A hire firm that serves vegetable growers and tree nurseries needs a four-wheeled, battery-powered field rover that drives itself along crop rows and carries light tools on a tractor hitch. Labour is scarce, and small tractors compact the beds and need wide headlands. The rover must turn on its own centre and move sideways to the next row without tearing up the soil. Customers change often, so it must take the tools they already own, and anyone standing on either side must be able to stop it. It works outdoors in mud, rain and sun, and it parks on slopes with the power off.

The maker is a small farm-machinery builder. It has welding, machining, sawing and coating in house, and regular suppliers of forgings, castings, mouldings, formed sheet, cut plate, gears, hydraulics, electric drives and wiring.

| Need | Target or limit |
|---|---|
| Volume | 40 a year |
| Load on the lower hitch points | 150 kg |
| Hitch | ISO 730 category 1: 683 mm between balls 35 mm wide, 22.4 mm bores, 19 mm upper pin; lower points from 200 to 820 mm above ground |
| Mass without tool | 600 kg at most |
| Length, width (wheels straight), height | 3,300 x 1,500 x 1,400 mm at most |
| Free crop lane between the wheels | 500 mm wide, 250 mm high at least |
| Speed | 1.4 m/s at least |
| Slope, fully loaded | climb 10% on soft soil; hold on 20% unpowered |
| Running time | 6 h at 1,200 W average |
| Supply | 51.2 V nominal, for the firm's chargers |
| Protection of electrics | IP54 |
| Build cost | EUR 30,000 at most |

---

**What the ground does to the machine**

1. I size everything at the limits: 600 kg of rover and 150 kg of tool, 7.36 kN in all. The hitch points will lie about 846 mm behind the rear axle, on a wheelbase of 1,760 mm. The tool therefore adds 150 x (1 + 846/1760) = 222 kg to the rear axle. With 60% of the rover's own weight there too, a rear wheel carries (360 + 222)/2 = 291 kg, or 2.9 kN. As the worst case on uneven ground, I let one wheel take its axle's whole load: 5.7 kN at the rear, 2.5 kN at the front with its weights.

2. Climbing 10% with a rolling resistance of 0.1 takes 0.2 x 7.36 = 1.47 kN. Holding on 20% takes 1.44 kN.

**Turning without digging**

3. Skid steering is the cheapest layout. To spin, it must overcome about 0.6 x 7.36 kN x 1.76 m / 2 = 3.9 kN m of scrub, or 3.7 kN a side over a 1.05 m track. That is more than two wheels give even at peak, and it ploughs the bed. Car-type steering can't move sideways. I steer all four wheels by ±90° about upright kingpins. Spinning needs 61°, and moving sideways needs 90°.

4. Each kingpin stands 35 mm inside its tyre's middle. At 1 bar, 2.9 kN stands on a contact patch of 200 x 145 mm, and steering at standstill takes about 0.6 x 2.9 kN x 79 mm = 137 N m. A 150 W motor with 100:1 and a 22/66 gear pair gives 80 N m rated and 160 N m peak. Standstill steering is therefore for short moves only.

**Keeping the lane free**

5. A motor in line with the axle would fill the lane and sit in the mud. I put the motor 368 mm above the axle, lying over the tyre, and bring the power down in a narrow case on the wheel's inner side. Bevel gears and a shaft could do this. The cost aim decides for an 08B roller chain in oil, on 17 and 51 teeth.

6. A 750 W, 3,000 rpm motor with a 20:1 gearbox and the 3:1 chain turns the wheel at 50 rpm. It gives 120 N m rated, which is 400 N at the 300 mm tyre and 1.6 kN for four. Chain pull is 120 N m / 103 mm = 1.2 kN. A 4 N m power-off brake on the motor shaft holds 4 x 60 = 240 N m at the wheel.

7. The case is the wheel's only leg, so it bends as well as drives. Body and lid are sand-cast A356 with 7 mm walls, joined by 15 through bolts and a rigid sealant. The motor housing carries the whole leg from the kingpin, so it is ductile iron.

8. The kingpin sees 0.6 x 2.9 kN of side push at 748 mm, plus the wheel's offset: 1.4 kN m. At its 40 mm journal with a 22 mm bore that makes 245 MPa, which calls for 42CrMo4. The 0.8 mm fillet at the journal's shoulder raises this locally; its fatigue life is to be worked out before release. Kingpin and wheel shaft share one bearing set, two 32008 X taper bearings, so there is one set of seats and spares.

**A stiff frame on soft tyres**

9. A pivoting axle would keep all wheels loaded, but it adds a large joint and moving harnesses. I accept a rigid frame and let the low-pressure tyres take the bumps. Sixteen bolts clamp the outer bead of each tyre.

10. The arms are S355 box tube, 50 x 50 x 5. At 5.7 kN the rear arm's plain tube sees 5.7 x 0.366 m = 2.1 kN m where its root cheeks end, or 185 MPa. On an evenly loaded wheel, a side push of 1.7 kN in line with the arm and 715 mm below it adds 1.2 kN m to 1.0 kN m, or about 200 MPa. Each arm bolts on with four M12.

11. The frame is a cage of sawn tube on a 3 mm belly plate, with a narrow tail of two 5 mm plates. The tail leaves room for the rear wheels to swing. The cage holds the 68 kg battery low and in the middle, with the electrics on an aluminium tray above it. Most farm tools carry their weight behind the hitch points. At 600 mm, 150 kg takes 150 x (846 + 600)/1760 = 123 kg off the front wheels, which would keep only 82 of their 205 kg. Two steel plates of 19.6 kg on the cage's front posts bring that to 112 kg, a fifth of the rover's own weight. With the rover's centre of mass about 0.55 m up and the tool's 0.9 m, a 20% slope moves another 0.2 x (553 x 0.55 + 150 x 0.9)/1.76 = 50 kg to the rear, and 62 kg stay in front.

**Lifting a farm tool with one actuator**

12. Hydraulics for one movement would need a pump, tank and valves. The cost aim favours one self-locking electric cylinder of 6 kN. It turns a hexagonal shaft through a 200 mm crank, and two 200 mm lift arms raise the links. Arms of 184 mm on the same rods would raise the hitch points to 834 mm on unloaded tyres, and loaded ones sink by far more than the 14 mm to spare. Shorter lift rods would raise the lowest point as well.

13. The worst point is the lowest. There, 150 kg needs 5.1 kN at the cylinder, whose lever on the shaft is only 158 mm. The links' own weight comes on top.

14. The cylinder pushes through a slotted fork with 60 mm of float. The tool can ride up over a stone and can't jack up the rover.

**Making 40 a year**

- Frame and arms: mostly sawn tube and laser-cut plate, welded and powder-coated. The hitch adds cut levers, sawn links and turned pins. No press tools are needed.
- Cases, motor housings and rim barrels: 160 of each a year pay for sand-casting patterns, not for dies. They need draft, even walls and stock on machined faces.
- Shell, turret, pod covers and hood: vacuum-formed ASA, which stands sunlight. Injection moulds of this size would break the cost aim.
- Wheel shafts, kingpins, hubs and gears: turned. Journals and seal lands are ground, and the steering gears' teeth are hobbed.
- Bought: gearmotors, bearings, chain, tyres, battery, controllers, cylinder, ball ends, top link and turnbuckles.

**Cables and stopping**

- Every cable enters the electrics' hood from below, through glands in the tray. One harness runs inside each arm to a junction box under the pod cover.
- The drive motor's leads lie in a loose spiral above the steering gear and drop through the kingpin's bore. Stops 2° beyond the steering range keep them from winding up.
- One stop button stands on the turret's right side and one at its left rear, each within reach from its own side. Either one drops the contactor, takes the torque off the controllers and cuts the brakes' supply.

**Assembly and service**

1. Weld frame and arms; hold the hitch ears in line on mandrels. Bore, tap and coat.
2. Build each drop case on the bench: hub carrier and shaft, sprockets, shoe, chain, lid, gearmotor, motor housing, kingpin.
3. Slide the kingpin into its arm; add steering drive, gear, locknut and junction box.
4. Screw the front weights to the frame. Thread the harnesses, bolt the modules to the frame and mount the wheels.
5. Fit hitch, battery, tray and hood, then shell, turret and pod covers.

Three screws free the turret and open a hatch of 784 mm over the electrics. Changing an arm means lifting off the shell.

**Check against the brief**

The model that follows still lacks the stronger legs named below, and they hold up its release.

| Target | Verdict |
|---|---|
| 40 a year | Met: no process needs high-volume tooling |
| 150 kg on the hitch | Cylinder: not shown. 5.1 of 6 kN leaves 0.9 kN for the links' weight and the friction of bushes and pins, which are to be worked out. The whole lift is to be tested |
| Category 1, 200 to 820 mm | Ball and pin sizes met: 683, 35, 22.4 and 19 mm. Height: 197 to 884 mm on unloaded tyres. With 150 kg on, a rear wheel carries up to 3.0 kN on the level, which at 0.5 bar stands on 200 x 300 mm and sinks the tyre by 40 mm. The hitch points sink by 40 x (1 + 846/1760) = 59 mm and still reach 825 mm. For this height the tyres must be kept at 0.5 bar at least, and for steering at 1 bar; 820 mm with 150 kg on is to be tested |
| 600 kg | To be weighed. The first estimate was 450 kg; the pieces add up to about 553 kg, before stronger legs |
| Length, width, height | Met: 2.95 of 3.3 m with level links and steered wheels; 1,326 of 1,500 mm; 1,226 of 1,400 mm |
| Crop lane | 500 x 250 mm met with wheels straight and hitch raised: 592 mm between the cases' screw heads, 307 mm under the belly on unloaded tyres, and 307 - 40 x (1 + 220/1760) = 262 mm at its rear end when the rear ones sink by 40 mm |
| 1.4 m/s | Met: 1.57 m/s, and about 1.5 m/s on tyres that sink by 40 mm |
| Climb 10% | Not shown: 1.6 kN rated against 1.47 kN, on a guessed rolling resistance. From 0.12 up the motors exceed their rating; for how long they can is to be worked out, and the soil to be tested |
| Hold 20% | Met: brakes give 3.2 kN against 1.44 kN |
| Spin and move sideways | Range met: ±90°. Steering at standstill needs 137 of 160 N m peak, with the load even and the tyres at 1 bar, and 144 N m with a tool's weight 600 mm behind the hitch points. Missed at 0.5 bar: there, this tool's 3.0 kN on 200 x 300 mm act at √((200² + 300²)/12 + 35²) = 110 mm and take 0.6 x 3.0 kN x 110 mm = 198 N m. With 150 kg on, the tyres therefore need 1 bar; whether they bear it is to be checked, and the steering, with the marks it leaves on the bed, is to be tested. Missed too where one wheel takes its axle's 5.7 kN: about 360 N m at 1 bar. That needs a stronger steering drive, or steering only while rolling, which is to be worked out |
| Stop from either side | Buttons: met, 1 m up and 0.2 and 0.4 m in from the body's sides; the stop circuit is to be tested |
| 6 h at 1,200 W | To be tested: 7.2 kWh out of a nominal 7.68 kWh |
| 51.2 V | Met by the battery; whether the firm's chargers fit its socket is to be asked |
| IP54 | To be tested |
| EUR 30,000 | Not costed; served by chain drive, sand castings, formed covers and the single electric cylinder |

**Trade-offs and open points**

- With no suspension, one wheel can carry its axle's whole load. A full side push at that moment would double the kingpin's 1.4 kN m and could open its bolted flange, which stays shut to 1.9 kN m at most; it would also double the arm's 200 MPa, past the 355 MPa of S355. The motor housing's joint to the case could open too: it is clamped about as hard as the flange, and would see 0.6 x 5.7 kN x 668 mm + 5.7 kN x 148 mm = 3.1 kN m. Both joints and the arms must be strengthened for this load, at some cost in weight; their sizes and the fatigue of the welds at the arms' cheeks are to be worked out, and the whole leg is to be tested.
- The drop cases come down to about 164 mm above the ground beside each wheel, and to about 124 mm where a tyre sinks by 40 mm.
- With 150 kg on, steering at standstill takes tyres at 1 bar, which press harder on the bed than at 0.5 bar.
- A tool whose weight lies more than 600 mm behind the hitch points must be lighter than 150 kg, or the front wheels lose grip. Whether that shuts out tools the customers own is a question for the firm. At 600 mm the rear axle carries 6.0 kN on the level instead of 5.7 kN, and 6.5 kN with the 50 kg that a 20% slope adds; the stronger legs must take that too. They have the 47 kg left below 600 kg.
- Once the battery has lost just over 6% of its 7.68 kWh, it misses the 6 h. Whether it must be larger stays open until the firm says for how many years it needs them.

design.py (build123d, millimetres) builds the pieces and their assembly, and ends with product, the parts list, where each made piece names the folder of its shop programs. Its other words: bodies: what moves as one, the first standing still; joins: how the copies of a body hold; joints: a tree, each at 0 in the pose drawn; stops: copies that meet at the end of a range; loops: pins that close a linkage; couples: gears, screws, belts and cables; rolls: how it runs on the floor; cables: drawn only; order: each copy with the way it comes from, and how far; show: about six seconds of the product at work; along: threaded on before the wire is fixed; yearly: how many are made in a year; spec: the ratings, loads, sizes and flows of such a product; drives: what moves each axis; tools: tool points with their payload. Part 1 of 5:

FILE: design.py
"""A four-wheeled field rover. Each wheel is steered and driven by its own module; a three-point hitch lifts the tool.

The nose points to -y and the left side to +x. In a wheel module u runs outward from the kingpin along the axle."""
import functools
from math import acos, asin, atan2, cos, degrees, hypot, pi, radians, sin, sqrt, tan

from build123d import *


# ---- Layout
WHEELBASE, TRACK, TYRE_R = 1760, 980, 300
STEER_RANGE = 90
FRONT_ARM_ANGLE, REAR_ARM_ANGLE = 57, 33  # in plan, from the x axis
EDGE_BREAK = 0.4  # on the cut edges that a hand meets; small pieces are tumbled instead
CORNERS = {"front left": (1, -1), "front right": (-1, -1), "rear left": (1, 1), "rear right": (-1, 1)}

# ---- Shell, turret and lamp
WALL = 5
LIP_Z, CREASE_Z, SHOULDER_Z, ROOF_Z = 379, 451, 805, 892
BAND_DRAFT, BAND_SKIM = 1.5, 0.1  # the nose's band is routed upright, just outside the crease
LEAN = 88  # how far the walls lean in between crease and shoulder
HUB_Y = -45  # the middle of body and turret
NOSE, VALLEY, FRONT_CORNER, HALF_WIDTH = (107, -856), (362, -522), (550, -516), 661
REAR_CORNER, TAIL_ROOT = (560, 405), (150, 548)
CORNER_RADII = (28, 30, 80, 80)
CREASE_ROUND, NOSE_ROUND, SIDE_ROUND = 6, 18, 36  # how far the roundings of crease and shoulder reach
FOOT_R, FOOT_ROUND, HATCH_R, ROOF_SCREW_R = 450, 15, 392, 410
DECK_HALF, DECK_TOP_HALF, DECK_Z, DECK_END, DECK_ROUND = 177, 160, 886, 1087, 34
DECK_GAP = 5  # to the stern plate; shell and deck cover grow into it in the sun
FRONT_SLOT, REAR_SLOT, SLOT_CORNER, GLUE_GAP = 42, 92, 10.5, 0.1  # the slots as seen from the front and from the side
FRONT_SLOT_SHIFT, FRONT_COVER_SHIFT = 1.5, 11.5  # the slot lies outward of its arm, whose outer cheek reaches into it, and its cover so far along the skirt
DECK_FRONT, DECK_FOOT = (372, 389), (535, 410)  # the deck cover's edge inside the shell
TURRET_R, TURRET_Z, TURRET_WALL_H, TURRET_H, TURRET_ROUND = 437, 894, 188, 332, 22
TURRET_DRAFT, CROWN_FLAT = 1.1, 0.4
TURRET_SCREW_H, TURRET_SCREW_ANGLES = 26, (30, 150, 270)
CAMERA_H, CAMERA_HOLE = 93, 25
LAMP_START, LAMP_LENGTH, LAMP_BASE, LAMP_TOP, LAMP_DEPTH, LENS_WALL = 8, 346, 196, 88, (38, 18), 2.5
LAMP_CELLS = ((28, 56), (64, 96), (104, 140), (148, 166), (174, 222), (230, 252))  # from, to along the lamp
LAMP_SCREWS = ((-70, 18), (70, 18), (-30, 263), (30, 263))
LAMP_LEAD = (0, 42)
REFLECTOR_T, BOARD_T, LENS_BOND = 10, 1.6, 0.15

BELLY_Z, BELLY_T = 307, 3
FLOOR_Z = BELLY_Z + BELLY_T
SKIRT_INSET, SKIRT_T, SKIRT_H, SKIRT_SEAM = WALL + 1.5, 3, 90, 140  # the seams lie so far ahead of the valleys
RAIL, RAIL_WALL, POST, POST_WALL = 40, 2, 60, 3
CROSS_WALL = 4  # the tail plates butt on the rear cross tubes, and wring them whenever a wheel lifts
POST_CAP_T = 3  # flush with the upper rail and cross tube, it keeps them from bending the front post's walls
POST_X, POST_Y, CAGE_TOP = 212, (-400, 350), 760
RAIL_X = POST_X - (POST - RAIL) / 2
RAIL_LENGTH, CROSS_LENGTH = POST_Y[1] - POST_Y[0] - POST, 2 * POST_X - POST
BEARER_Y = (-195, 145)
CROSS_Y = (POST_Y[0] - (POST - RAIL) / 2, POST_Y[1] + (POST - RAIL) / 2)
BRACE, BRACE_RUN, PILLAR_X, ROOF_RING, ROOF_RING_T = 30, 570, (160, 80), (394, 426), 6
TAIL_X, TAIL_T, TAIL_START, TAIL_TOP = 125, 5, POST_Y[1] + POST / 2, 872
STERN_Y, STERN_T, BULKHEAD_T = DECK_END + DECK_GAP, 8, 3
HARD_POINT, HARD_POINT_T, ROOT_T, ROOT_BOLTS = (130, 110), 10, 12, (100, 80)
FRONT_ROOT_Y = POST_Y[0] - POST / 2 - HARD_POINT_T - ROOT_T
REAR_ROOT_X = TAIL_X + ROOT_T
CABLE_WAY, SLOT_COVER, SLOT_COVER_T, SLOT_COVER_TOP = 25, 90, 2, 640
REAR_COVER, REAR_COVER_TOP = REAR_SLOT + 10, 628
WEIGHT, WEIGHT_T, WEIGHT_Z, WEIGHT_RISE = (500, 250), 20, 450, 180  # two plates on the front posts: size, the height of their middle, and from the lower screws to the upper

# ---- Arms
ARM, ARM_WALL, ARM_Z, ARM_BEND, ARM_SLOPE = 50, 5, 766, 210, 23
FRONT_REACH = (WHEELBASE / 2 + FRONT_ROOT_Y) / sin(radians(FRONT_ARM_ANGLE))  # kingpin to root plate, in plan
REAR_REACH = (TRACK / 2 - REAR_ROOT_X) / cos(radians(REAR_ARM_ANGLE))
FRONT_ROOT_X = TRACK / 2 - FRONT_REACH * cos(radians(FRONT_ARM_ANGLE))
REAR_ROOT_Y = WHEELBASE / 2 - REAR_REACH * sin(radians(REAR_ARM_ANGLE))
ARM_PORT = 158  # where the cable leaves the arm's top
CHEEK_L, CHEEK_ROOT, CHEEK_TIP, CHEEK_T = 90, 90, 22, 5  # two plates on each arm's flanks carry most of its moment into the root plate

# ---- Bearing set of kingpins and wheel shafts, measured from the housing's mouth
JOURNAL, SEAL_LAND, CUP_D, TAPER_W, CUP_W, SEAL_W = 40, 50, 68, 19, 14.5, 8  # taper roller bearing 32008 X (ISO 355), shaft seal 50 x 68 x 8
CUP_SEAT = CUP_D - 0.03  # N7
BEARING_A, RIB_W, RIB_BORE = 13, 71, 60  # the cups' thick faces bear on a rib of the housing
RIB_START = BEARING_A + TAPER_W
BEARING_B = RIB_START + RIB_W
BEARING_END = BEARING_B + TAPER_W
CONE_SPACER_D, CONE_SPACER_BORE, LOCKNUT_W = 47, 40.1, 11  # the spacer sets the bearings' play, so the nut (KMK 8, M40 x 1.5) is drawn tight, and then locked by its grub screw
SHOULDER_ROUND = 0.8  # between journal and shoulder; the cone's corner has a radius of 1 at least
KEYED_PLAY = 0.05  # of gear and hubs, which slide on over their keys

# ---- Steering head
POD_R, POD_LOBE, POD_REACH, POD_CORNER, POD_Z, POD_WALL_H, POD_DOME, POD_WALL = 104, 53, 193, 32, 719, 214, 35, 3
POD_BLEND = 14  # between the two lobes
POD_DRAFT = 1.1
POD_NOTCH = 19  # the small lobe's rim stands this much higher, so that the drop case swings under it
POD_SCREW_Z = (812, 905)
POD_FLOOR_Z, POD_FLOOR_T, POD_FLOOR_INSET, POD_SEAL = 738, 3, 8.5, (7, 8)  # the cover squeezes the foam from 7 to 5.1
POD_FLOOR_PLAY = 0.2  # its laser-cut hole slides over the kingpin housing
HEAD_Z, HEAD_H, HEAD_D, HEAD_SCREW_R, HEAD_DOWEL_DEPTH = 735, 137, 96, 41, 11
HEAD_WAIST, HEAD_WAIST_D = (68, 116), 82
PLATE_Z, PLATE_T = HEAD_Z + HEAD_H, 6
MODULE, GEAR_TEETH, PINION_TEETH, GEAR_Z, GEAR_W = 2, 66, 22, 892, 18
GEAR_HUB_D, GEAR_HUB_Z, GEAR_KEY_L = 55, HEAD_Z + BEARING_END, 45  # the hub stands on the upper cone, and carries the encoder's ring
GEAR_CENTRES = MODULE * (GEAR_TEETH + PINION_TEETH) / 2
STEER_MOTOR_D, STEER_MOTOR_L, STEER_PILOT, STEER_SCREW_R, STEER_SHAFT = 70, 78, 40, 28, 14
DOG_R, DOG_ANGLES, BUFFER_ANGLE, BUFFER_H = 53, (33, 57, -33, -57), 73, 9
DOG_D, DOG_HOLE = 10.01, 9.98  # an m6 dowel in a hole that is reamed undersize
ENCODER_D, ENCODER_H, ENCODER_PILOT, ENCODER_SCREW_R = 80, 8, 64, 36
POD_POST_T, POD_POST_W, POD_POST_TOP = 8, 35, 918
JUNCTION, JUNCTION_Z, JUNCTION_SCREWS = (40, 76, 32), 804, 18  # the sealed box at the end of the arm's harness
JUNCTION_SOCKETS = {"drive motor": (-16, 23, "Power plug"), "drive signal": (-13, -1, "Signal plug"), "steering motor": (-12, -26, "Signal plug"), "steering encoder": (-31, -13, "Signal plug")}
GUIDE_R, GUIDE_T, GUIDE_BORE, GUIDE_SCREW_R, GUIDE_SINK = 76, 3, 21, 16, 6.9
PAD_Z, KINGPIN_FLANGE, KINGPIN_FLANGE_T, KINGPIN_SPIGOT, KINGPIN_BORE, KINGPIN_TOP = 708, 84, 13, 32, 22, 923
KINGPIN_BOLTS, KINGPIN_DOWEL = (42, 54), (30, 20)  # along and across the motor housing
KINGPIN_PILOT, PAD_RELIEF, PAD_RELIEF_D = 5, 0.5, 60  # the flange bears on its rim alone, and stays shut to 1.9 kN m sideways and 1.4 fore and aft

# ---- Drop case. Its pieces have z = 0 on the joint, x fore and aft, y up from the axle.
CASE_U, DROP = -150, 368
CASE_BIG_R, CASE_SMALL_R, CASE_WALL, CASE_DRAFT = 135, 59, 7, 1.5
CASE_FACE, CASE_TOP_FACE, BODY_LOW_FACE, LID_LOW_FACE = 27, 37, 33, 42
BOSS_R, BOSS_INSET = 8.5, 1.5
FLANK_BOLT_Y, LOW_BOLT_ANGLES, TOP_BOLT_ANGLES = (111, 200, 290), (0, -36, -72), (14,)
CASE_DOWELS = ((-96, 156), (77, 248))
CASE_FLOOR, INPUT_FLOOR, LID_BOSS = CASE_FACE - CASE_WALL, 9, 15
INPUT_JOURNAL, INPUT_CUP, INPUT_W = 30, 47, 9  # ball bearing 6906
GEARBOX_SEAT, GEARBOX_FLANGE, GEARBOX_SCREW_R, GEARBOX_SHAFT = 22, 80, 35, 16
CARRIER_D, CARRIER_SPIGOT, CARRIER_SCREW_R, CARRIER_FLANGE, CARRIER_MOUTH = 80, 90, 55, 130, 160
PLUG_Y = (-104, 104)  # drain plug and breather
CHAIN_PITCH, ROLLER, CHAIN_Z, SMALL_TEETH, BIG_TEETH = 12.7, 8.51, -3, 17, 51  # ISO 606 08B-1
SPROCKET_T, SPROCKET_PILOT, SPROCKET_SCREW_R = 6, 56, 38
SHOE_ALONG, SHOE_SEAT, SHOE_T, SHOE_H, SHOE_W, SHOE_FINGER, SHOE_CROWN = 229, 12.5, 6, 23.5, 60, 11, 120
SHOE_STEPS, SHOE_SCREWS = (70, 60, 50, 40, 30), 32  # each pair of holes draws the chain 10 further in; the last takes up 9.6 of its length

# ---- Motor housing. z runs outward from the case's face, y up from the motor's axis.
HOUSING_R, HOUSING_BORE = 35, 60.3
HOUSING_L, HOUSING_EAVES, HOUSING_TOP, HOUSING_CAP_T = 184, 36, 39.6, 3
HOUSING_FLANGE_R, HOUSING_BLEND_R, HOUSING_BLEND_END, LOBE_R, LOBE_T, HOUSING_SCREW_R = 43, 24, 27, 9, 12, 48
TOP_LOBE_SCREWS, TOP_LOBE_R = ((-20, 43.5), (20, 43.5)), 5.5  # low enough to swing under the pod cover
SLEEVE_D, SLEEVE_L = 12, 12  # dowel sleeves round the two side screws take the wheel's thrust
HOUSING_THREAD, TOP_LOBE_THREAD = CASE_TOP_FACE - INPUT_FLOOR, 20  # the M8 holes run through the case's boss, as the sleeves take the place of their first threads
LEAD_WAY, LEAD_WAY_TOP = 18, 35.2  # the motor's leads lie in it while the motor slides in or out
HOUSING_U = CASE_U + CASE_TOP_FACE
CAP_SCREWS = ((-27, 29), (27, 29))

# ---- Wheel; z is u
TYRE_U, BEAD_R, RIM_R, RIM_INNER, RING_U, RING_T = 35, 139.5, 156, -60, 126, 12  # 11 inch bead seat
TYRE_HALF, TYRE_CROWN, TYRE_SHOULDER, TYRE_FLANK, LUG_H = 121, 330, 72, 192, 6  # half width; radii of crown and shoulder; where the sidewall reaches its full width
BEAD_GRIP = 3  # the free tyre's bead is so much smaller than its seat
RING_BOLTS, RING_BOLT_R, RING_INNER_R, RING_TAB_R, RING_TAB_W, RING_SEAT_D, RING_SEAT_DEPTH = 16, 129, 131, 115, 28, 14, 2
LIP_R, LIP_U, BARREL_END, BARREL_BORE, DISH_HOLE = 146, 112, 120, 240, 144
WELL_R, SEAT_W, HUMP, BARREL_WALL = 120, 20, 1.2, 6  # the bead drops into the well to pass the lip, and the hump keeps it on its seat
VALVE_R, BEAD_SQUEEZE = 126, 2.5  # the ring squeezes the outer bead by so much
RIM_DRAIN, RIM_DRAIN_D, RIM_DRAIN_DEPTH = (0, VALVE_R), 9, 16  # lets out the water that gets past the mud shield
MOUNT_U, WEB_U, SPOKE_TOP = 96, 104, 126
STUD_R, STUD_ANGLE, HUB_PILOT = 55, 70, 60  # 4 x 110 ATV hub, M10 x 1.25 studs
RAYS, RAY_TIP, RAY_VALLEY, SPOKE_W, NUT_WELL = 8, 116, 62, 4.5, 21
HUB_START, HUB_END, HUB_FLANGE, HUB_FLANGE_T, HUB_BORE, AXLE_END = 52, 100, 136, 12, 35, 132
AXLE_WASHER_D, AXLE_WASHER_T = 50, 6  # DIN 6340; it spans the hub's bore, so that the castle nut clamps the hub to the shaft's shoulder
HUB_SEAT = HUB_BORE - KEYED_PLAY
CAP_D, CAP_TOP = 52, 149

# ---- Hitch to ISO 730 category 1: its hitch points rise from 200 to 820 above the ground. Points are (y, z).
ROCKSHAFT, LIFT_ARM, LIFT_ANGLE, LIFT_X, LIFT_T = (1138, 865), 200, 45, 205, 12
LIFT_WAIST, LIFT_HOLLOW = 11, 70  # the arm's underside is hollowed for the lift rod's fork at full lift
HEX, BUSH_D, BUSH_PLAY, EAR_X, EAR_T = 36, 52, 0.5, 150, 15
CRANK, CRANK_ANGLE, CRANK_X, CRANK_T = 200, -40, -78, 20
CYLINDER_Y, CYLINDER_EAR, CYLINDER_BEAM_WALL, LOWERED, RAISED = 700, 30, 4, -179, 51  # the cylinder's stroke, from where it stands
FORK_W, FORK_H, FORK_REACH, FORK_THROAT, FLOAT = 40, 30, 72, 46, 60  # the crank's pin floats in the fork's slot, so that the tool can ride up by almost 200 from its lowest point
LINK_PIVOT, LINK_X, LINK_ANGLE, LINK_END, LINK_W, LINK_T = (1140, 525), 142, 22.6, 586, 45, 15
HITCH_SPAN, HITCH_PIN, BALL_W, BALL_D = 683, 22.4, 35, 44  # ISO 730 category 1: lower hitch span, and the bore and width of the balls
EYE_D, EYE_T, SHANKS = 62, 18, (45, 85)  # the weld-on ball ends, front and rear
LINK_BAR, LINK_EAR_T, CLEVIS_PIN, CLEVIS_REACH, SWAY_HOLE = 22, 10, 16, 64, 17  # the lift rods' pins are loose enough for a link to swing out by 5 degrees
LUG_RISE, LIFT_LUG_T, TAB_ALONG, TAB_REACH, TAB_T = 46, 10, 400, 34, 15
SWAY_BUSH, SWAY_BUSH_L = 21, 14  # hardened tension bushes in the lift arms and lugs take the wear, and keep the forks off the paint
SWIVEL_W, SWIVEL_H, SWIVEL_REACH, TOW_EYE_Z = 44, 35, 41, 380
TOP_LINK_AT, TOP_LINK_PIN, TOP_LINK_ANGLE = (1142, 775), 19, -16  # ISO 730 category 1 upper pin; the link rests below its lowest angle in work
TOP_EAR_X, TOP_EAR_T, CLEVIS_W = 28, 10, 32

# ---- Electrics under the turret
BATTERY, BATTERY_Y, TIE_ROD_X, LUG, LUG_T = (300, 560, 300), -25, 165, 26, 15
TRAY, TRAY_T, TRAY_Y, TRAY_SCREWS = 540, 6, -45, (2 * RAIL_X + RAIL + LUG, 400)
HOOD, HOOD_H, HOOD_WALL, HOOD_ROUND, HOOD_DRAFT, HOOD_SEAL = 500, 190, 2.5, 30, 3, (18, 3, 2)  # its foam seal: width, free and squeezed height
STOP_ANGLES, RESET_ANGLE, BUTTON_H, PANEL_HOLE = (58, 180), 120, 100, 22.5  # on the turret, a stop button for each side; IEC 60947-5-1 hole
CHARGE_SOCKET, RELEASE_SOCKET, ISOLATOR, ISOLATOR_POLES = (70, 620), (0, 620), (70, 430), 36  # (x, z) in the stern plate
PLUGS, SOCKET_DEPTH = {"Signal plug": (12, 15, 40), "Power plug": (16, 20, 45), "Harness plug": (27, 34, 55)}, 8  # thread, diameter, length
SIGNAL, POWER, HARNESS = PLUGS
MAST_Y, MAST_H, MAST_FOOT = 280, 300, 100
UNITS = {  # on the tray: size, and the middle of each copy
    "Wheel controller": ((66, 110, 36), [(sx * 192, TRAY_Y + sy * 160) for sx, sy in CORNERS.values()]),
    "Hitch controller": ((70, 96, 36), [(-192, TRAY_Y)]), "Brake chopper": ((60, 100, 36), [(192, TRAY_Y)]),
    "Computer": ((200, 130, 60), [(0, -215)]), "Radio": ((60, 100, 28), [(-108, -70)]), "Safety relay": ((45, 100, 75), [(-42, -78)]),
    "Bus block": ((180, 50, 42), [(0, 25)]), "Main fuse": ((36, 100, 36), [(-70, 124)]), "Contactor": ((52, 76, 86), [(-12, 120)]),
    "Auxiliary fuse": ((24, 50, 26), [(34, 120)]), "Converter": ((70, 110, 40), [(88, 124)]), "Aerial mast": ((32, 30, 20), [(0, MAST_Y)])}
SOCKETS = {  # in a unit's top: place and plug
    "Wheel controller": {"module": (0, -30, HARNESS), "supply": (0, 30, POWER)},
    "Hitch controller": {"cylinder": (0, -25, POWER), "supply": (0, 25, POWER)}, "Brake chopper": {"supply": (0, 25, POWER)},
    "Computer": {"supply": (70, 40, SIGNAL), "board": (35, 40, SIGNAL), "bus": (0, 40, SIGNAL), "radio": (-70, 40, SIGNAL), "camera": (70, -35, SIGNAL), "aerial": (-70, -35, SIGNAL)},
    "Radio": {"computer": (0, -25, SIGNAL), "board": (0, 25, SIGNAL)}, "Safety relay": {"inputs": (0, -25, SIGNAL), "contacts": (0, 25, SIGNAL)},
    "Converter": {"plus": (-16, -30, SIGNAL), "minus": (-16, 30, SIGNAL), "board": (16, -30, SIGNAL), "computer": (16, 30, SIGNAL)}}
BUS_CLAMPS = {name: (28 * column - 70, y) for y, row in ((-12, ("front right", "hitch", "computer", "board", "chopper", "front left")), (12, ("rear right", "minus", "plus", "spare", "converter", "rear left")))
              for column, name in enumerate(row)}
UNIT_EAR, UNIT_EAR_T = 14, 4.5  # each unit has a mounting ear at both ends
GLAND_SIZES = {"Small gland": (12, 5, 22), "Gland": (16, 10, 25), "Harness gland": (25, 14, 32)}  # thread, cable, length
SMALL_GLAND, GLAND, HARNESS_GLAND = GLAND_SIZES
GLANDS = {  # every cable enters the hood from below, through the tray
    **{corner: (sx * 144, -150 if sy < 0 else 180, HARNESS_GLAND) for corner, (sx, sy) in CORNERS.items()},
    "plus": (-115, 140, GLAND), "minus": (-115, 85, GLAND), "to isolator": (-5, 187, GLAND), "from isolator": (36, 187, GLAND), "cylinder": (-140, 22, GLAND),
    **{name: (116, -120 + 24 * k, SMALL_GLAND) for k, name in enumerate(("lamp", "reset", "right button", "left button", "release"))},
    "camera": (132, -268, SMALL_GLAND), "aerial": (-132, -268, SMALL_GLAND)}
STOP_BOARD, STOP_BOARD_AT, STOP_BOARD_SCREWS, STANDOFF = (90, 110), (40, -80), (80, 100), 10
STOP_PLUGS = {"supply": (22, 45), "release": (31, 10), "contacts": (-31, 26), "bus block": (-14, 45), "lamp": (31, -39), "reset": (31, -28), "left button": (31, -6), "right button": (31, -17),
              "radio": (-29, -10), "contactor": (-29, 2), "inputs": (-29, -22), "computer": (-14, -46)}  # on the stop board

MIN, MAX, MID = Align.MIN, Align.MAX, Align.CENTER
STANDING, HANGING = (MID, MID, MIN), (MID, MID, MAX)
CUT = Mode.SUBTRACT
FINE = 1.5  # the pitch of the glands
PITCH = {3: 0.5, 4: 0.7, 5: 0.8, 6: 1, 8: 1.25, 10: 1.5, 12: 1.75, 16: 2}
CLEAR = {3: 3.4, 4: 4.5, 5: 5.5, 6: 6.6, 8: 9, 10: 11, 12: 13.5}


# ---------------------------------------------------------------- small helpers

def polar(r, angle, about=(0, 0)):
    return about[0] + r * cos(radians(angle)), about[1] + r * sin(radians(angle))


def circle_of(r, count, start=0, about=(0, 0)):
    return [polar(r, start + 360 * k / count, about) for k in range(count)]


def grid_of(w, h, about=(0, 0)):
    return [(about[0] + i * w / 2, about[1] + j * h / 2) for i, j in ((-1, -1), (1, -1), (1, 1), (-1, 1))]


def at_height(points, z):
    return [(x, y, z) for x, y in points]


def tap_drill(d):
    return round(d - PITCH[d] + 0.01, 1)


def chamfered(corners):
    """The corners (r, z) of a half section; a third number breaks that corner."""
    points = []
    for before, corner, after in zip([corners[-1], *corners], corners, [*corners[1:], corners[0]]):
        here = Vector(corner[:2])
        ends = [here + (Vector(p[:2]) - here).normalized() * corner[2] for p in (before, after)] if len(corner) > 2 else [here]
        points += [(round(p.X, 4), round(p.Y, 4)) for p in ends]
    return points


def half_section(corners):
    """A sketch in the XZ plane, to be revolved about z."""
    with BuildSketch(Plane.XZ) as section:
        with BuildLine():
            Polyline(chamfered(corners), close=True)
        make_face()
    return section.sketch


def tube_section(inner, outer, start, end, edge=0.5):
    return [(inner / 2, start, edge), (outer / 2, start, edge), (outer / 2, end, edge), (inner / 2, end, edge)]


def turned(corners):
    with BuildPart() as part:
        revolve(half_section(corners), Axis.Z)
    return part.part


def bore(d, depth):
    """A flat-bottomed cutter that hangs from z = 0."""
    return Solid.make_cylinder(d / 2, depth, Plane.XY.offset(-depth))


def tapped(d, depth):
    """A blind tapped hole that hangs from z = 0: the thread, and the tap drill three pitches deeper."""
    return bore(d, depth).fuse(bore(tap_drill(d), depth + 3 * PITCH[d]))


def keyseat(width, length, depth):
    """A DIN 6885 seat sunk from z = 0, along x."""
    with BuildPart() as seat:
        with BuildSketch(Plane.XY.offset(-depth)):
            SlotOverall(length, width)
        extrude(amount=depth + 1)
    return seat.part


def shaft_top(radius, z):
    """The plane that touches a shaft along z on its +x side."""
    return Plane((radius, 0, z), x_dir=(0, 0, 1), z_dir=(1, 0, 0))


def outline(corners):
    """A face through (x, y) or (x, y, corner radius)."""
    with BuildSketch() as shape:
        with BuildLine():
            Polyline([c[:2] for c in corners], close=True)
        make_face()
        for c in corners:
            if len(c) > 2:
                fillet(shape.vertices().sort_by_distance((*c[:2], 0))[0], c[2])
    face = shape.face()
    return face if face.normal_at().Z > 0 else -face


def two_ended(r1, r2, length):
    """Two circles on the y axis, joined by their tangents."""
    lean = degrees(asin((r1 - r2) / length))
    a, b = polar(r1, lean), polar(r2, lean, (0, length))
    with BuildSketch() as shape:
        with BuildLine():
            ThreePointArc((-a[0], a[1]), (0, -r1), a)
            Line(a, b)
            ThreePointArc(b, (0, length + r2), (-b[0], b[1]))
            Line((-b[0], b[1]), (-a[0], a[1]))
        make_face()
    return shape.face()


def bent_strip(line, thickness, radius):
    """A sheet seen edgewise: its middle runs through the corners in line, and it is bent to that inside radius, or to one for each bend."""
    points = [Vector(p) for p in line]
    radii = [0, *radius, 0] if isinstance(radius, list) else [radius] * len(line)
    ways = [(b - a).normalized() for a, b in zip(points, points[1:])]
    sides = []
    for side in (1, -1):
        corners = []
        for p, before, after, inside in zip(points, [ways[0], *ways], [*ways, ways[-1]], radii):
            mitre, turn = Vector(-before.Y - after.Y, before.X + after.X) / (1 + before.dot(after)), before.cross(after).Z
            q = p + mitre * (side * thickness / 2)
            corners.append((q.X, q.Y, inside + thickness * (turn * side < 0)) if turn else (q.X, q.Y))
        sides.append(corners[::side])
    return outline(sides[0] + sides[1])


def box_section(size, wall):
    with BuildSketch() as section:
        RectangleRounded(size, size, 1.5 * wall)
        RectangleRounded(size - 2 * wall, size - 2 * wall, 0.5 * wall, mode=CUT)
    return section.sketch


def slope(angle):
    return tan(radians(angle))


# ---------------------------------------------------------------- shell

def meeting(a, b):
    """Where two lines meet, each given as (point, direction)."""
    return a[0] + a[1] * ((b[0] - a[0]).cross(b[1]).Z / a[1].cross(b[1]).Z)


@functools.cache
def shell_plan(inset, radii=CORNER_RADII):
    """The left half of the body's outline, from the middle of the nose to the tail: (start, middle, end) of each line or arc."""
    corners = [Vector(p) for p in ((0, NOSE[1]), NOSE, VALLEY, FRONT_CORNER, REAR_CORNER, TAIL_ROOT, (0, TAIL_ROOT[1]))]
    side = Edge.make_three_point_arc(corners[3], (HALF_WIDTH, HUB_Y), corners[4])
    centre, side_r = side.arc_center, side.radius - inset
    inward = lambda way: Vector(-way.Y, way.X)
    ways = [(b - a).normalized() for a, b in zip(corners, corners[1:])]
    wall = lambda k, more=0: (corners[k] + inward(ways[k]) * (inset + more), ways[k])

    def between_walls(k, r):
        middle = meeting(wall(k, r), wall(k + 1, r))
        return [middle - inward(way).normalized() * r for way in (ways[k], ways[k] + ways[k + 1], ways[k + 1])]

    def onto_side(k, r, sign):
        start, way = wall(k, r)
        along = (centre - start).dot(way)
        middle = start + way * (along + sign * sqrt((side_r - r) ** 2 - (start + way * along - centre).length ** 2))
        flat, round_ = -inward(way), (middle - centre).normalized()
        return [middle + n.normalized() * r for n in (flat, flat + round_, round_)][::sign]

    nose, valley, front, rear = between_walls(0, radii[0]), between_walls(1, -radii[1]), onto_side(2, radii[2], 1), onto_side(4, radii[3], -1)
    tail = meeting(wall(4), wall(5))
    line = lambda a, b: [a, (a + b) / 2, b]
    return [line(Vector(0, NOSE[1] + inset), nose[0]), nose, line(nose[2], valley[0]), valley, line(valley[2], front[0]), front,
            [front[2], centre + Vector(side_r, 0), rear[0]], rear, line(rear[2], tail), line(tail, Vector(0, tail.Y))]


def edge_through(a, middle, b):
    return Edge.make_line(a, b) if ((a + b) / 2 - middle).length < 1e-6 else Edge.make_three_point_arc(a, middle, b)


def ramp(x, knots):
    """The value at x of a broken line through the knots."""
    for (x0, y0), (x1, y1) in zip(knots, knots[1:]):
        if x <= x1:
            return y0 + (y1 - y0) * max(x - x0, 0) / (x1 - x0)
    return knots[-1][1]


@functools.cache
def shell_rib(u):
    """The shell's profile at station u: the lip, and three points each for the roundings at the crease, the shoulder and the turret's foot."""
    base, top = shell_plan(0), shell_plan(LEAN)
    k = min(int(u), len(base) - 1)
    low, high = edge_through(*base[k]), edge_through(*top[k])
    crease, shoulder, way = low @ (u - k) + Vector(0, 0, CREASE_Z), high @ (u - k) + Vector(0, 0, SHOULDER_Z), low % (u - k)
    lip = crease + Vector(way.Y * slope(BAND_DRAFT), -way.X * slope(BAND_DRAFT), -1) * (CREASE_Z - LIP_Z)
    bearing = lambda p: degrees(atan2(p.Y - HUB_Y, p.X))
    fan = [(-90, -90), (bearing(top[1][0]), -74), (bearing(top[3][0]), bearing(top[3][0])), (90, 90)]  # the nose's ridge widens to the turret
    foot, flat = (Vector(*polar(r, ramp(bearing(shoulder), fan), (0, HUB_Y)), ROOF_Z) for r in (FOOT_R, FOOT_R - FOOT_ROUND))
    reach = ramp(u, [(4, NOSE_ROUND), (5, SIDE_ROUND / 2), (6, SIDE_ROUND), (7, SIDE_ROUND), (9, NOSE_ROUND)])
    band, side, roof = ((b - a).normalized() for a, b in ((lip, crease), (crease, shoulder), (shoulder, foot)))
    return (lip, crease - band * CREASE_ROUND, crease, crease + side * CREASE_ROUND, shoulder - side * reach, shoulder, shoulder + roof * reach,
            foot - roof * FOOT_ROUND, foot, flat)


PROFILE = ((0, 1), (1, 3), (3, 4), (4, 6), (6, 7), (7, 9))  # the rib's points that band, crease, wall, shoulder, roof and foot run between
BANDS = len(PROFILE)


def shell_point(u, v):
    """v runs up the profile, by 1 for each of its parts."""
    k = min(int(v), BANDS - 1)
    first, last = PROFILE[k]
    a, *corner, b = shell_rib(round(u, 9))[first:last + 1]
    t = v - k
    return a * (1 - t) ** 2 + corner[0] * (2 * t * (1 - t)) + b * t ** 2 if corner else a + (b - a) * t


def shell_inside(u, v, wall, below):
    """The point one wall under shell_point, mitred at the creases; the lip runs on by below."""
    here, step, last = shell_point(u, v), 1e-3, len(shell_plan(0))
    normals = [((shell_point(u + i * step, v) - here) * i).cross((shell_point(u, v + j * step) - here) * j).normalized()
               for i in (-1, 1) for j in (-1, 1) if 0 <= u + i * step <= last and 0 <= v + j * step <= BANDS]
    mean = sum(normals, Vector()).normalized()
    if u in (0, last):
        mean = Vector(0, mean.Y, mean.Z).normalized()
    if v == BANDS:
        return here - Vector(0, 0, wall)
    inside = here - mean * (wall / min(mean.dot(n) for n in normals))
    return Vector(inside.X, inside.Y, LIP_Z - below) if v == 0 else inside


def bezier_through(q):
    """The control points of the cubic through four evenly spaced points."""
    return [q[0], (q[0] * -5 + q[1] * 18 - q[2] * 9 + q[3] * 2) / 6, (q[0] * 2 - q[1] * 9 + q[2] * 18 - q[3] * 5) / 6, q[3]]


@functools.cache
def shell_body(wall=0, below=0):
    """Nose and side lobes as one solid; with a wall, the room inside it."""
    spans = [(k + i / n, k + (i + 1) / n) for k, n in enumerate((1, 1, 1, 1, 1, 1, 2, 1, 1, 1)) for i in range(n)]
    patches, rims = [], ([], [])
    for u0, u1 in spans:
        for band in range(BANDS):
            stations = [[(u1 if i == 3 else u0 + (u1 - u0) * i / 3, band + j / 3) for j in range(4)] for i in range(4)]
            rows = [bezier_through([shell_inside(u, v, wall, below) if wall else shell_point(u, v) for u, v in row]) for row in stations]
            for side in (1, -1):
                net = [[Vector(side * p.X, p.Y, p.Z) for p in bezier_through(column)] for column in zip(*rows)]
                patches.append(Face.make_bezier_surface(net))
                if band in (0, BANDS - 1):
                    rims[band > 0].append(Edge.make_bezier(*net[-1 if band else 0]))
    return Solid(Shell(patches + [Face(Wire(rim)) for rim in rims])).fix()


def deck_half(z):
    return DECK_HALF + (DECK_TOP_HALF - DECK_HALF) * (z - LIP_Z) / (DECK_Z - LIP_Z)


def deck_section(wall, low):
    top = DECK_Z - wall
    return outline([(wall - deck_half(low), low), (deck_half(low) - wall, low), (deck_half(top) - wall, top, DECK_ROUND - wall), (wall - deck_half(top), top, DECK_ROUND - wall)])


def arm_heading(sx, sy):
    """The direction from a kingpin along its arm, in plan."""
    angle = radians(FRONT_ARM_ANGLE if sy < 0 else REAR_ARM_ANGLE)
    return round(degrees(atan2(-sy * sin(angle), -sx * cos(angle))))


def head_place(sx, sy, z=0):
    """On a kingpin, with x along the arm."""
    return Pos(sx * TRACK / 2, sy * WHEELBASE / 2, z) * Rot(0, 0, arm_heading(sx, sy))


def arm_height(reach):
    return ARM_Z - (reach - ARM_BEND) * slope(ARM_SLOPE)


SLOT_TOP = {-1: arm_height(400) + 32, 1: arm_height(368) + 34}  # front, rear


def slot_middle(z):
    """Where a front arm passes through the leaning wall, across the body."""
    start, _, end = shell_plan(WALL / 2 + LEAN * max(z - CREASE_Z, 0) / (SHOULDER_Z - CREASE_Z))[2]
    return meeting((start, end - start), (Vector(TRACK / 2, -WHEELBASE / 2), Vector(polar(1, arm_heading(1, -1))))).X


def front_slot(side):
    flank = lambda s: [(side * (slot_middle(z) + FRONT_SLOT_SHIFT) + s * FRONT_SLOT / 2, z, *corner) for z, *corner in ((LIP_Z - 60,), (CREASE_Z,), (SLOT_TOP[-1], SLOT_CORNER))]
    return outline(flank(1) + flank(-1)[::-1])


NOSE_TILT = degrees(atan2(LEAN, SHOULDER_Z - CREASE_Z))
LAMP_PLACE = Pos(0, NOSE[1], CREASE_Z) * Rot(90 - NOSE_TILT, 0, 0) * Pos(0, LAMP_START, 0)
ROOF_SCREWS = circle_of(ROOF_SCREW_R, 6, 30, (0, HUB_Y))


def make_shell():
    with BuildPart() as shell:
        add(shell_body())
        add(shell_body(WALL, 10), mode=CUT)
        with Locations((0, HUB_Y, ROOF_Z)):  # service hatch under the turret
            Cylinder(HATCH_R, 40, mode=CUT)
        with Locations(at_height(ROOF_SCREWS, ROOF_Z)):
            Cylinder(4.5, 40, mode=CUT)
        with Locations((0, NOSE[1] - BAND_SKIM, LIP_Z - 10)):
            Box(3 * NOSE[0], 10, CREASE_Z - LIP_Z + 10, align=(MID, MAX, MIN), mode=CUT)
        with BuildSketch(Plane.XZ.offset(-NOSE[1])):  # slots that let the shell drop over the front arms
            add([front_slot(side) for side in (1, -1)])
        extrude(amount=NOSE[1] - VALLEY[1] - 30, mode=CUT)
        with BuildSketch(Plane.XZ.offset(-DECK_FRONT[0])):  # opening for the deck cover
            add(deck_section(-GLUE_GAP, LIP_Z - 60))
        extrude(amount=DECK_FRONT[0] - TAIL_ROOT[1] - 10, mode=CUT)
        with Locations(LAMP_PLACE):
            with Locations(LAMP_SCREWS):
                Cylinder(CLEAR[4] / 2, 20, mode=CUT)
            with Locations(LAMP_LEAD):
                Cylinder(12, 20, mode=CUT)
    return shell.part


DECK_LINE = [(side * (deck_half(z) - WALL / 2), z) for side in (-1, 1) for z in (LIP_Z, DECK_Z - WALL / 2)[::-side]]
DECK_FLAT = DECK_TOP_HALF - DECK_ROUND  # half the width between its bends
REAR_SLOT_Y = WHEELBASE / 2 - (TRACK / 2 - DECK_HALF + SKIRT_INSET) * slope(REAR_ARM_ANGLE)


def deck_side(top):
    """The outline of the deck cover's side up to top, as (y, z), with the slot for a rear arm."""
    near, far = REAR_SLOT_Y - REAR_SLOT / 2, REAR_SLOT_Y + REAR_SLOT / 2
    return [(DECK_FRONT[0], top), (DECK_FRONT[0], DECK_Z - DECK_ROUND - 4), DECK_FOOT, (DECK_FOOT[0], LIP_Z), (near, LIP_Z), (near, SLOT_TOP[1], 8), (far, SLOT_TOP[1], 8), (far, LIP_Z), (DECK_END, LIP_Z), (DECK_END, top)]


def make_deck_cover():
    """Its front end is glued into the shell's tail."""
    with BuildPart() as cover:
        extrude(Plane.XZ * bent_strip(DECK_LINE, WALL, DECK_ROUND - WALL), DECK_END + 10, dir=(0, 1, 0))
        extrude(Plane.YZ * outline(deck_side(DECK_Z + 10)), DECK_HALF + 10, both=True, mode=Mode.INTERSECT)
        extrude(Pos(0, 0, DECK_Z) * outline([(-DECK_FLAT, DECK_FRONT[0]), (DECK_FLAT, DECK_FRONT[0]), (0, DECK_FRONT[1])]), 10, both=True, mode=CUT)  # clear of the roof ring
    return cover.part


def domed_section(radius, wall_h, height, rounding, draft, wall, below):
    """Half section of a drafted drum with a spherical top, one wall inside the outer face. The tool's vent leaves a small flat on the crown."""
    top_r, rise = radius - wall_h * slope(draft), height + CROWN_FLAT - wall_h
    sphere = (top_r ** 2 + rise ** 2) / (2 * rise)
    with BuildSketch() as section:
        with Locations((0, wall_h + rise - sphere)):
            Circle(sphere - wall)
        with Locations((0, -below)):
            Rectangle(radius + 10, wall_h + below - 20, align=(MIN, MIN))
        add(outline([(0, -below), (radius - wall + below * slope(draft), -below), (radius - wall - (height - wall) * slope(draft), height - wall), (0, height - wall)]), mode=Mode.INTERSECT)
        fillet(section.vertices().sort_by_distance((top_r, wall_h, 0))[0], rounding - wall)
    return Plane.XZ * section.face()


TURRET_FOOT_R = TURRET_R + 2


def turret_body(wall=0, below=0):
    with BuildPart() as body:
        revolve(domed_section(TURRET_FOOT_R, TURRET_WALL_H, TURRET_H, TURRET_ROUND, TURRET_DRAFT, wall, below), Axis.Z)
    return body.part


def turret_wall(angle, height):
    """On the turret's wall, looking out."""
    return Rot(0, 0, angle) * Pos(TURRET_FOOT_R - height * slope(TURRET_DRAFT), 0, height) * Rot(0, 90 - TURRET_DRAFT, 0)


def make_turret():
    with BuildPart() as turret:
        add(turret_body())
        add(turret_body(WALL, 5), mode=CUT)
        with Locations(turret_wall(270, CAMERA_H)):
            Cylinder(CAMERA_HOLE / 2, 20, mode=CUT)
        with Locations([turret_wall(angle, TURRET_SCREW_H) for angle in TURRET_SCREW_ANGLES]):
            Cylinder(3.3, 20, mode=CUT)
        with Locations([turret_wall(angle, BUTTON_H) for angle in (*STOP_ANGLES, RESET_ANGLE)]):
            Cylinder(PANEL_HOLE / 2, 20, mode=CUT)
    return turret.part


def make_turret_bead():
    """Self-adhesive edge trim on the turret's rim; the roof squeezes its lip."""
    with BuildPart() as bead:
        with BuildSketch(Plane.XZ):
            with Locations((TURRET_FOOT_R + 2, 8)):
                Circle(10)
            with Locations((TURRET_FOOT_R - 2, 4)):
                Rectangle(4, 7.8, align=(MID, MAX))
        revolve(axis=Axis.Z)
        add(turret_body(), mode=CUT)
    return bead.part


def pod_lobe(wall, below, top):
    lean = lambda z: wall + z * slope(POD_DRAFT)
    with BuildPart() as lobe:
        for z in (-below, top):
            with BuildSketch(Plane.XY.offset(z)):
                add(outline([(0, lean(z) - POD_LOBE), (POD_REACH - lean(z), lean(z) - POD_LOBE, POD_CORNER - lean(z)),
                             (POD_REACH - lean(z), POD_LOBE - lean(z), POD_CORNER - lean(z)), (0, POD_LOBE - lean(z))]))
        loft(ruled=True)
        fillet([e for e in lobe.edges().group_by(Axis.Z)[-1] if e.center().X > 1], 9 - wall)
    return lobe.part


def pod_body(wall=0, below=0):
    with BuildPart() as body:
        add(Rot(0, 0, 180) * revolve(domed_section(POD_R, POD_WALL_H, POD_WALL_H + POD_DOME, 12, POD_DRAFT, wall, below), Axis.Z, mode=Mode.PRIVATE))
        add(pod_lobe(wall, below, POD_WALL_H + 4 - wall))
        fillet([body.edges().sort_by_distance((POD_R - POD_BLEND, side * POD_LOBE, POD_WALL_H / 2))[0] for side in (1, -1)], POD_BLEND + wall)
    return body.part


def pod_end(z):
    """On the small lobe's end, looking along the arm; z from the floor."""
    return Pos(POD_REACH - (z - POD_Z) * slope(POD_DRAFT), 0, z - POD_Z) * Rot(0, 90, 0)


POD_NOTCH_X, POD_CUT_R, POD_SLOT_TOP = 82, 4, ARM_Z + ARM / 2 + 2 - POD_Z


def make_pod_cover():
    with BuildPart() as cover:
        add(pod_body())
        add(pod_body(POD_WALL, 5), mode=CUT)
        with BuildSketch(Plane.XZ):
            with Locations((POD_NOTCH_X, POD_NOTCH)):
                RectangleRounded(150, 50, POD_CUT_R, align=(MIN, MAX))
        extrude(amount=POD_R, both=True, mode=CUT)
        with BuildSketch(Plane.YZ.offset(POD_REACH - 20)):  # slot for the arm
            with Locations((0, POD_SLOT_TOP)):
                RectangleRounded(ARM + 4, 100, POD_CUT_R, align=(MID, MAX))
        extrude(amount=30, mode=CUT)
        with Locations([pod_end(z) for z in POD_SCREW_Z]):
            Cylinder(CLEAR[5] / 2, 12, mode=CUT)
    return cover.part


# ---------------------------------------------------------------- headlight

def lamp_outline(inset, start=0, end=LAMP_LENGTH, radius=12):
    half = lambda y: (LAMP_BASE + (LAMP_TOP - LAMP_BASE) * y / LAMP_LENGTH) / 2 - inset
    return [(-half(start), start, radius), (half(start), start, radius), (half(end), end, radius), (-half(end), end, radius)]


def lens_body(wall=0, below=0):
    tilt, draft = degrees(atan2(LAMP_DEPTH[0] - LAMP_DEPTH[1], LAMP_LENGTH)), 6
    with BuildPart() as body:
        for z in (-below, LAMP_DEPTH[0] + 2):
            inset = wall + z * slope(draft)
            with BuildSketch(Plane.XY.offset(z)):
                add(outline(lamp_outline(inset, inset, LAMP_LENGTH - inset, 16 - inset)))
        loft(ruled=True)
        front = Plane(Pos(0, 0, LAMP_DEPTH[0] - wall) * Rot(-tilt, 0, 0))
        split(bisect_by=front, keep=Keep.BOTTOM)
        fillet(body.faces().sort_by(Axis.Z)[-1].edges(), 7 - wall)
    return body.part


def make_lamp_lens():
    with BuildPart() as lens:
        add(lens_body())
        add(lens_body(LENS_WALL, 3), mode=CUT)
    return lens.part


def make_lamp_reflector():
    with BuildPart() as reflector:
        with BuildSketch():
            add(outline(lamp_outline(7, 9, LAMP_LENGTH - 10, 9)))
            for start, end in (*LAMP_CELLS, (274, 324)):
                add(outline(lamp_outline(19, start, end, 5)), mode=CUT)
            with Locations(LAMP_SCREWS):
                Circle(2, mode=CUT)
        extrude(amount=REFLECTOR_T)
    return reflector.part


def make_lamp_board():
    with BuildPart() as board:
        with BuildSketch():
            add(outline(lamp_outline(9, 11, 271, 6)))
            with Locations(LAMP_SCREWS):
                Circle(2.15, mode=CUT)
        extrude(amount=BOARD_T)
    return board.part


# ---------------------------------------------------------------- wheel

def tyre_section(grow=0, bead=(RIM_INNER + 8, RING_U), foot=(BEAD_R - BEAD_GRIP, RIM_R + 0.5), facet=9):
    """The carcass's half section in the XZ plane, grown by so much."""
    half, crown_r = TYRE_HALF + grow, TYRE_R - LUG_H + grow
    with BuildSketch() as section:
        add(outline([(foot[0], bead[0]), (foot[1], bead[0]), (TYRE_FLANK, TYRE_U - half), (TYRE_R + 20, TYRE_U - half),
                     (TYRE_R + 20, TYRE_U + half), (TYRE_FLANK, TYRE_U + half), (foot[1], bead[1]), (foot[0], bead[1])]))
        with Locations((crown_r - TYRE_CROWN - grow, TYRE_U)):
            Circle(TYRE_CROWN + grow, mode=Mode.INTERSECT)
        fillet(section.vertices().sort_by(Axis.X)[-2:], TYRE_SHOULDER + grow)
        fillet([v for v in section.vertices() if abs(v.X - TYRE_FLANK) < 0.01], 40)
    steps = lambda e: 2 * round(degrees(e.length / e.radius) / facet / 2 + 0.5) if e.geom_type == GeomType.CIRCLE else 1
    corners = [e @ (k / steps(e)) for e in section.wire().order_edges() for k in range(steps(e))]
    return Plane.XZ * outline([(p.X, p.Y) for p in corners])  # the arcs in short chords


def tread_block(width, radius, lean, turn, size):
    """A block on the carcass, so far from the tyre's middle: its normal leans outward, and it is turned about that normal."""
    return Pos(radius, 0, TYRE_U + width) * Rot(0, 90 - lean, 0) * Rot(0, 0, turn) * Solid.make_box(*size, 24, Plane((-size[0] / 2, -size[1] / 2, -14)))


def make_tyre():
    """ATV tyre 24 x 9-11 with its knobby tread."""
    envelope = revolve(tyre_section(LUG_H, facet=14), Axis.Z).rotate(Axis.Z, 180)
    rows = [(24, 7.5, tread_block(0, 294, 0, 38, (54, 17)) & envelope)]
    for side in (1, -1):
        rows += [(16, 11, tread_block(side * 45, 291, side * 8, 0, (13, 74)) & envelope), (24, 7.5, tread_block(side * 88, 276, side * 34, side * 14, (58, 19)) & envelope)]
        marks = Plane.XY.offset(TYRE_U + side * (TYRE_HALF - 8))  # chevrons and studs on the sidewall
        rows += [(16, 7, Solid.extrude(marks * outline([(240, 0), (212, 21), (212, 12), (228, 0), (212, -12), (212, -21)]), (0, 0, side * 11))),
                 (16, 18.25, Solid.extrude(marks * outline([(238, -14), (238, 14), (216, 0)]), (0, 0, side * 11)))]
    with BuildPart() as sector:  # an eighth, which repeats
        revolve(tyre_section(), Axis.Z, 45)
        add([lug.solid().moved(Rot(0, 0, start + 360 * k / count)) for count, start, lug in rows for k in range(count // 8)])
        revolve(tyre_section(-10, (RIM_INNER + 22, LIP_U - BEAD_SQUEEZE), (BEAD_R - 5, RIM_R + 2), 30), Axis.Z, mode=CUT)  # the air chamber
    skin = sector.faces().sort_by(lambda f: f.geom_type == GeomType.PLANE and abs(f.normal_at().Z) < 1e-6 and f.area)[:-2]
    return Solid(Shell([face.moved(Rot(0, 0, 45 * k)) for k in range(8) for face in skin]))


RING_HOLES = circle_of(RING_BOLT_R, RING_BOLTS, 90)
STUDS = circle_of(STUD_R, 4, STUD_ANGLE)


def ring_opening():
    with BuildSketch() as opening:
        Circle(RING_INNER_R)
        with PolarLocations(RING_TAB_R, RING_BOLTS, 90):
            RectangleRounded(30, RING_TAB_W, 7, align=(MIN, MID), mode=CUT)
    return opening.face()


def make_beadlock_ring():
    with BuildPart() as ring:
        Cylinder(RIM_R, RING_T, align=STANDING)
        fillet(ring.edges().filter_by(GeomType.CIRCLE).sort_by(Axis.Z)[-1], 8)
        extrude(ring_opening(), RING_T, dir=(0, 0, 1), mode=CUT)
        with Locations(at_height(RING_HOLES, RING_T)):
            CounterBoreHole(CLEAR[6] / 2, RING_SEAT_D / 2, RING_SEAT_DEPTH)
    return ring.part

CENTRE_SECTION = [(HUB_PILOT / 2 + 0.1, MOUNT_U, 1), (BARREL_BORE / 2 - 0.05, MOUNT_U, 1), (BARREL_BORE / 2 - 0.05, BARREL_END), (BEAD_R - 0.5, BARREL_END, 0.5),
                  (BEAD_R - 0.5, SPOKE_TOP, 0.5), (CAP_D / 2, SPOKE_TOP, 0.5), (CAP_D / 2, WEB_U), (HUB_PILOT / 2 + 0.1, WEB_U)]


@functools.cache
def spoke_pockets():
    """The pockets of one quarter of the star: two windows, the slot in a ray, and the well of a wheel nut."""
    half, r = 180 / RAYS, 3.2
    ray = [polar(RAY_VALLEY, -half), (RAY_TIP + 14, 0), polar(RAY_VALLEY, half)]
    with BuildSketch() as window:
        Circle(RAY_TIP - 2)
        add(outline([polar(RAY_VALLEY, half), (RAY_TIP + 14, 0), polar(200, half), polar(RAY_TIP + 14, 2 * half)]), mode=Mode.INTERSECT)
        fillet(window.vertices(), r)
    tip = RAY_TIP + 14 - SPOKE_W / sin(atan2(ray[2][1], ray[1][0] - ray[2][0]))
    flank = ray[2][1] * (tip - 62) / (ray[1][0] - ray[2][0])
    slot = outline([(34, 0, r), (62, -flank, r), (tip, 0, r), (62, flank, r)])
    with BuildSketch() as well:
        with Locations((STUD_R, 0)):
            Circle(NUT_WELL)
        add(outline([(62, -flank), (tip, 0, r), (62, flank)]))
    return [window.face(), Rot(0, 0, 2 * half) * window.face(), Rot(0, 0, 2 * half) * slot, well.face()]


def make_wheel_centre():
    with BuildPart() as centre:
        revolve(half_section(CENTRE_SECTION), Axis.Z)
        with BuildSketch(Plane.XY.offset(WEB_U)):
            with PolarLocations(0, 4, STUD_ANGLE):
                add(spoke_pockets())
        extrude(amount=SPOKE_TOP - WEB_U, mode=CUT)
        with Locations(at_height(STUDS, SPOKE_TOP)):
            Hole(CLEAR[10] / 2)
        with Locations(at_height(RING_HOLES, SPOKE_TOP)):
            Hole(CLEAR[6] / 2)
    return centre.part


DISH_T, SEAT_END, WELL_INSIDE, SEAT_INSIDE = 5, RIM_INNER + 8 + SEAT_W, WELL_R - BARREL_WALL, BEAD_R - BARREL_WALL
BARREL_HUMP = [(BEAD_R, SEAT_END), (BEAD_R + HUMP, SEAT_END + 3), (BEAD_R + HUMP, SEAT_END + 6)]
BARREL_WELL = [(WELL_R, SEAT_END + 28), (WELL_R, LIP_U - 42), (LIP_R, LIP_U - 8)]
BARREL_OUTSIDE = [(RIM_R - 6, RIM_INNER), (RIM_R, RIM_INNER, 2), (RIM_R, RIM_INNER + 8, 1), (BEAD_R, RIM_INNER + 8), *BARREL_HUMP, *BARREL_WELL, (LIP_R, LIP_U, 1), (BEAD_R, LIP_U), (BEAD_R, BARREL_END, 0.5)]
BARREL_ROOM = [(BARREL_BORE / 2, MOUNT_U - 12), (WELL_INSIDE, LIP_U - 40), (WELL_INSIDE, SEAT_END + 25), (SEAT_INSIDE, SEAT_END + 3), (SEAT_INSIDE, RIM_INNER + 16),
               (SEAT_INSIDE - 7, RIM_INNER + 5 + DISH_T), (DISH_HOLE / 2, RIM_INNER + 8 + DISH_T)]
BARREL_DISH = [(DISH_HOLE / 2, RIM_INNER + 8), (BEAD_R - 3.5, RIM_INNER + 4), (BEAD_R + 0.5, RIM_INNER)]
VALVE_PLANE, VALVE_THREAD, VALVE_WAY = Plane((VALVE_R, 0, RIM_INNER + 6), z_dir=(0, 0, -1)), 12, 56


def valve_boss():
    """Bridges the hollow between the dish and the well's flank."""
    return Solid.make_cylinder(10, SEAT_END + 28 - RIM_INNER - 6, Plane((VALVE_R, 0, RIM_INNER + 6))) & turned([(0, RIM_INNER), (BEAD_R - 1, RIM_INNER), (BEAD_R - 1, SEAT_END + 4), (WELL_INSIDE + 1, SEAT_END + 28), (0, SEAT_END + 28)])


def make_rim_barrel():
    with BuildPart() as barrel:
        revolve(half_section([*BARREL_OUTSIDE, (BARREL_BORE / 2, BARREL_END, 1), *BARREL_ROOM, *BARREL_DISH]), Axis.Z)
        add(valve_boss())
        with Locations(at_height(RING_HOLES, BARREL_END)):
            add(tapped(6, 16), mode=CUT)
        with Locations(VALVE_PLANE):  # seat, M10 x 1 thread and air way of the valve
            Cylinder(8, 4, align=STANDING, mode=CUT)
            add(bore(10, VALVE_THREAD).fuse(bore(9, VALVE_WAY)), mode=CUT)
        with Locations((*RIM_DRAIN, RIM_INNER)):
            Cylinder(RIM_DRAIN_D / 2, RIM_DRAIN_DEPTH, align=STANDING, mode=CUT)
    return barrel.part


CAP_SECTION = [(0, CAP_TOP - 3), (CAP_D / 2 - 3, CAP_TOP - 3), (CAP_D / 2 - 3, WEB_U + 6, 0.5), (CAP_D / 2 + 0.04, WEB_U + 6, 1), (CAP_D / 2 + 0.04, CAP_TOP, 1.5), (0, CAP_TOP)]


def make_hub_cap():
    with BuildPart() as cap:
        revolve(half_section(CAP_SECTION), Axis.Z)
    return cap.part


# ---------------------------------------------------------------- drop case

INPUT = (0, DROP)
CASE_LEAN = asin((CASE_BIG_R - CASE_SMALL_R) / DROP)


def case_bolts():
    """The 15 bolts round the case: (x, y, which end's face they stand on)."""
    flank = lambda y: (CASE_BIG_R - BOSS_INSET - y * sin(CASE_LEAN)) / cos(CASE_LEAN)
    right = [(*polar(CASE_BIG_R - BOSS_INSET, a), "low") for a in LOW_BOLT_ANGLES] + [(flank(y), y, "flank") for y in FLANK_BOLT_Y]
    right += [(*polar(CASE_SMALL_R - BOSS_INSET, a, INPUT), "top") for a in TOP_BOLT_ANGLES]
    return right + [(0, DROP + CASE_SMALL_R - BOSS_INSET, "top")] + [(-x, y, end) for x, y, end in right[::-1]]


def drafted(radius, start, end, sign=-1):
    """A round boss from z = start to end, thinner (or with sign 1 wider) at the end."""
    return Solid.make_cone(radius, radius + sign * (end - start) * slope(CASE_DRAFT), end - start, Plane.XY.offset(start))


def teardrop(inset, start, end):
    lean = lambda z: inset + z * slope(CASE_DRAFT)
    return Solid.make_loft([Pos(0, 0, z) * two_ended(CASE_BIG_R - lean(z), CASE_SMALL_R - lean(z), DROP).outer_wire() for z in (start, end)], True)


def pillar(radius, top, floor):
    """A boss inside the case, which rises from the floor to the joint's side."""
    return drafted(radius, top, floor + 2, 1)


@functools.cache
def case_outside(low_face, top_face, joint):
    faces = {"low": low_face, "flank": CASE_FACE + 1, "top": top_face + 1}
    with BuildPart() as outer:
        add(teardrop(0, -joint, CASE_FACE))
        fillet(outer.edges().group_by(Axis.Z)[-1], 2)
        for centre, radius, face in (((0, 0), CASE_BIG_R, low_face), (INPUT, CASE_SMALL_R, top_face)):
            disc = drafted(radius + 0.6 + joint * slope(CASE_DRAFT), -joint, face)
            with Locations(centre):
                add(disc.fillet(2.5, [disc.edges().sort_by(Axis.Z)[-1]]))
        add([Pos(x, y) * drafted(BOSS_R + 0.5 + joint * slope(CASE_DRAFT), -joint, faces[end]) for x, y, end in case_bolts()])
    return outer.part


def case_half(low_face, top_face, low_floor, input_floor, joint=0):
    """Half of the case as it is cast, from the joint (with stock, below it) up to its outer faces."""
    with BuildPart() as room:
        add(teardrop(CASE_WALL, -joint - 1, CASE_FLOOR))
        if low_floor > CASE_FLOOR:
            add(drafted(CASE_BIG_R - CASE_WALL - 3, CASE_FLOOR - 1, low_floor))
        with Locations([(x, y) for x, y, _ in case_bolts()]):
            add(pillar(BOSS_R - 0.5, -joint - 2, low_floor), mode=CUT)
        with Locations(CASE_DOWELS):
            add(pillar(8, -joint - 2, low_floor), mode=CUT)
        with Locations(INPUT):
            add(pillar(CASE_SMALL_R - 2, input_floor, CASE_FLOOR), mode=CUT)
    with BuildPart() as half:
        add(case_outside(low_face, top_face, joint))
        add(room.part, mode=CUT)
    return half.part


LOBE_ANGLES = (0, 180, 270)
HOUSING_SCREWS = [polar(HOUSING_SCREW_R, angle) for angle in LOBE_ANGLES]
SLEEVES = HOUSING_SCREWS[:2]
GEARBOX_SCREWS = circle_of(GEARBOX_SCREW_R, 4, 45)
CARRIER_SCREWS = circle_of(CARRIER_SCREW_R, 6)
about_input = lambda points: [(x, y + DROP) for x, y in points]
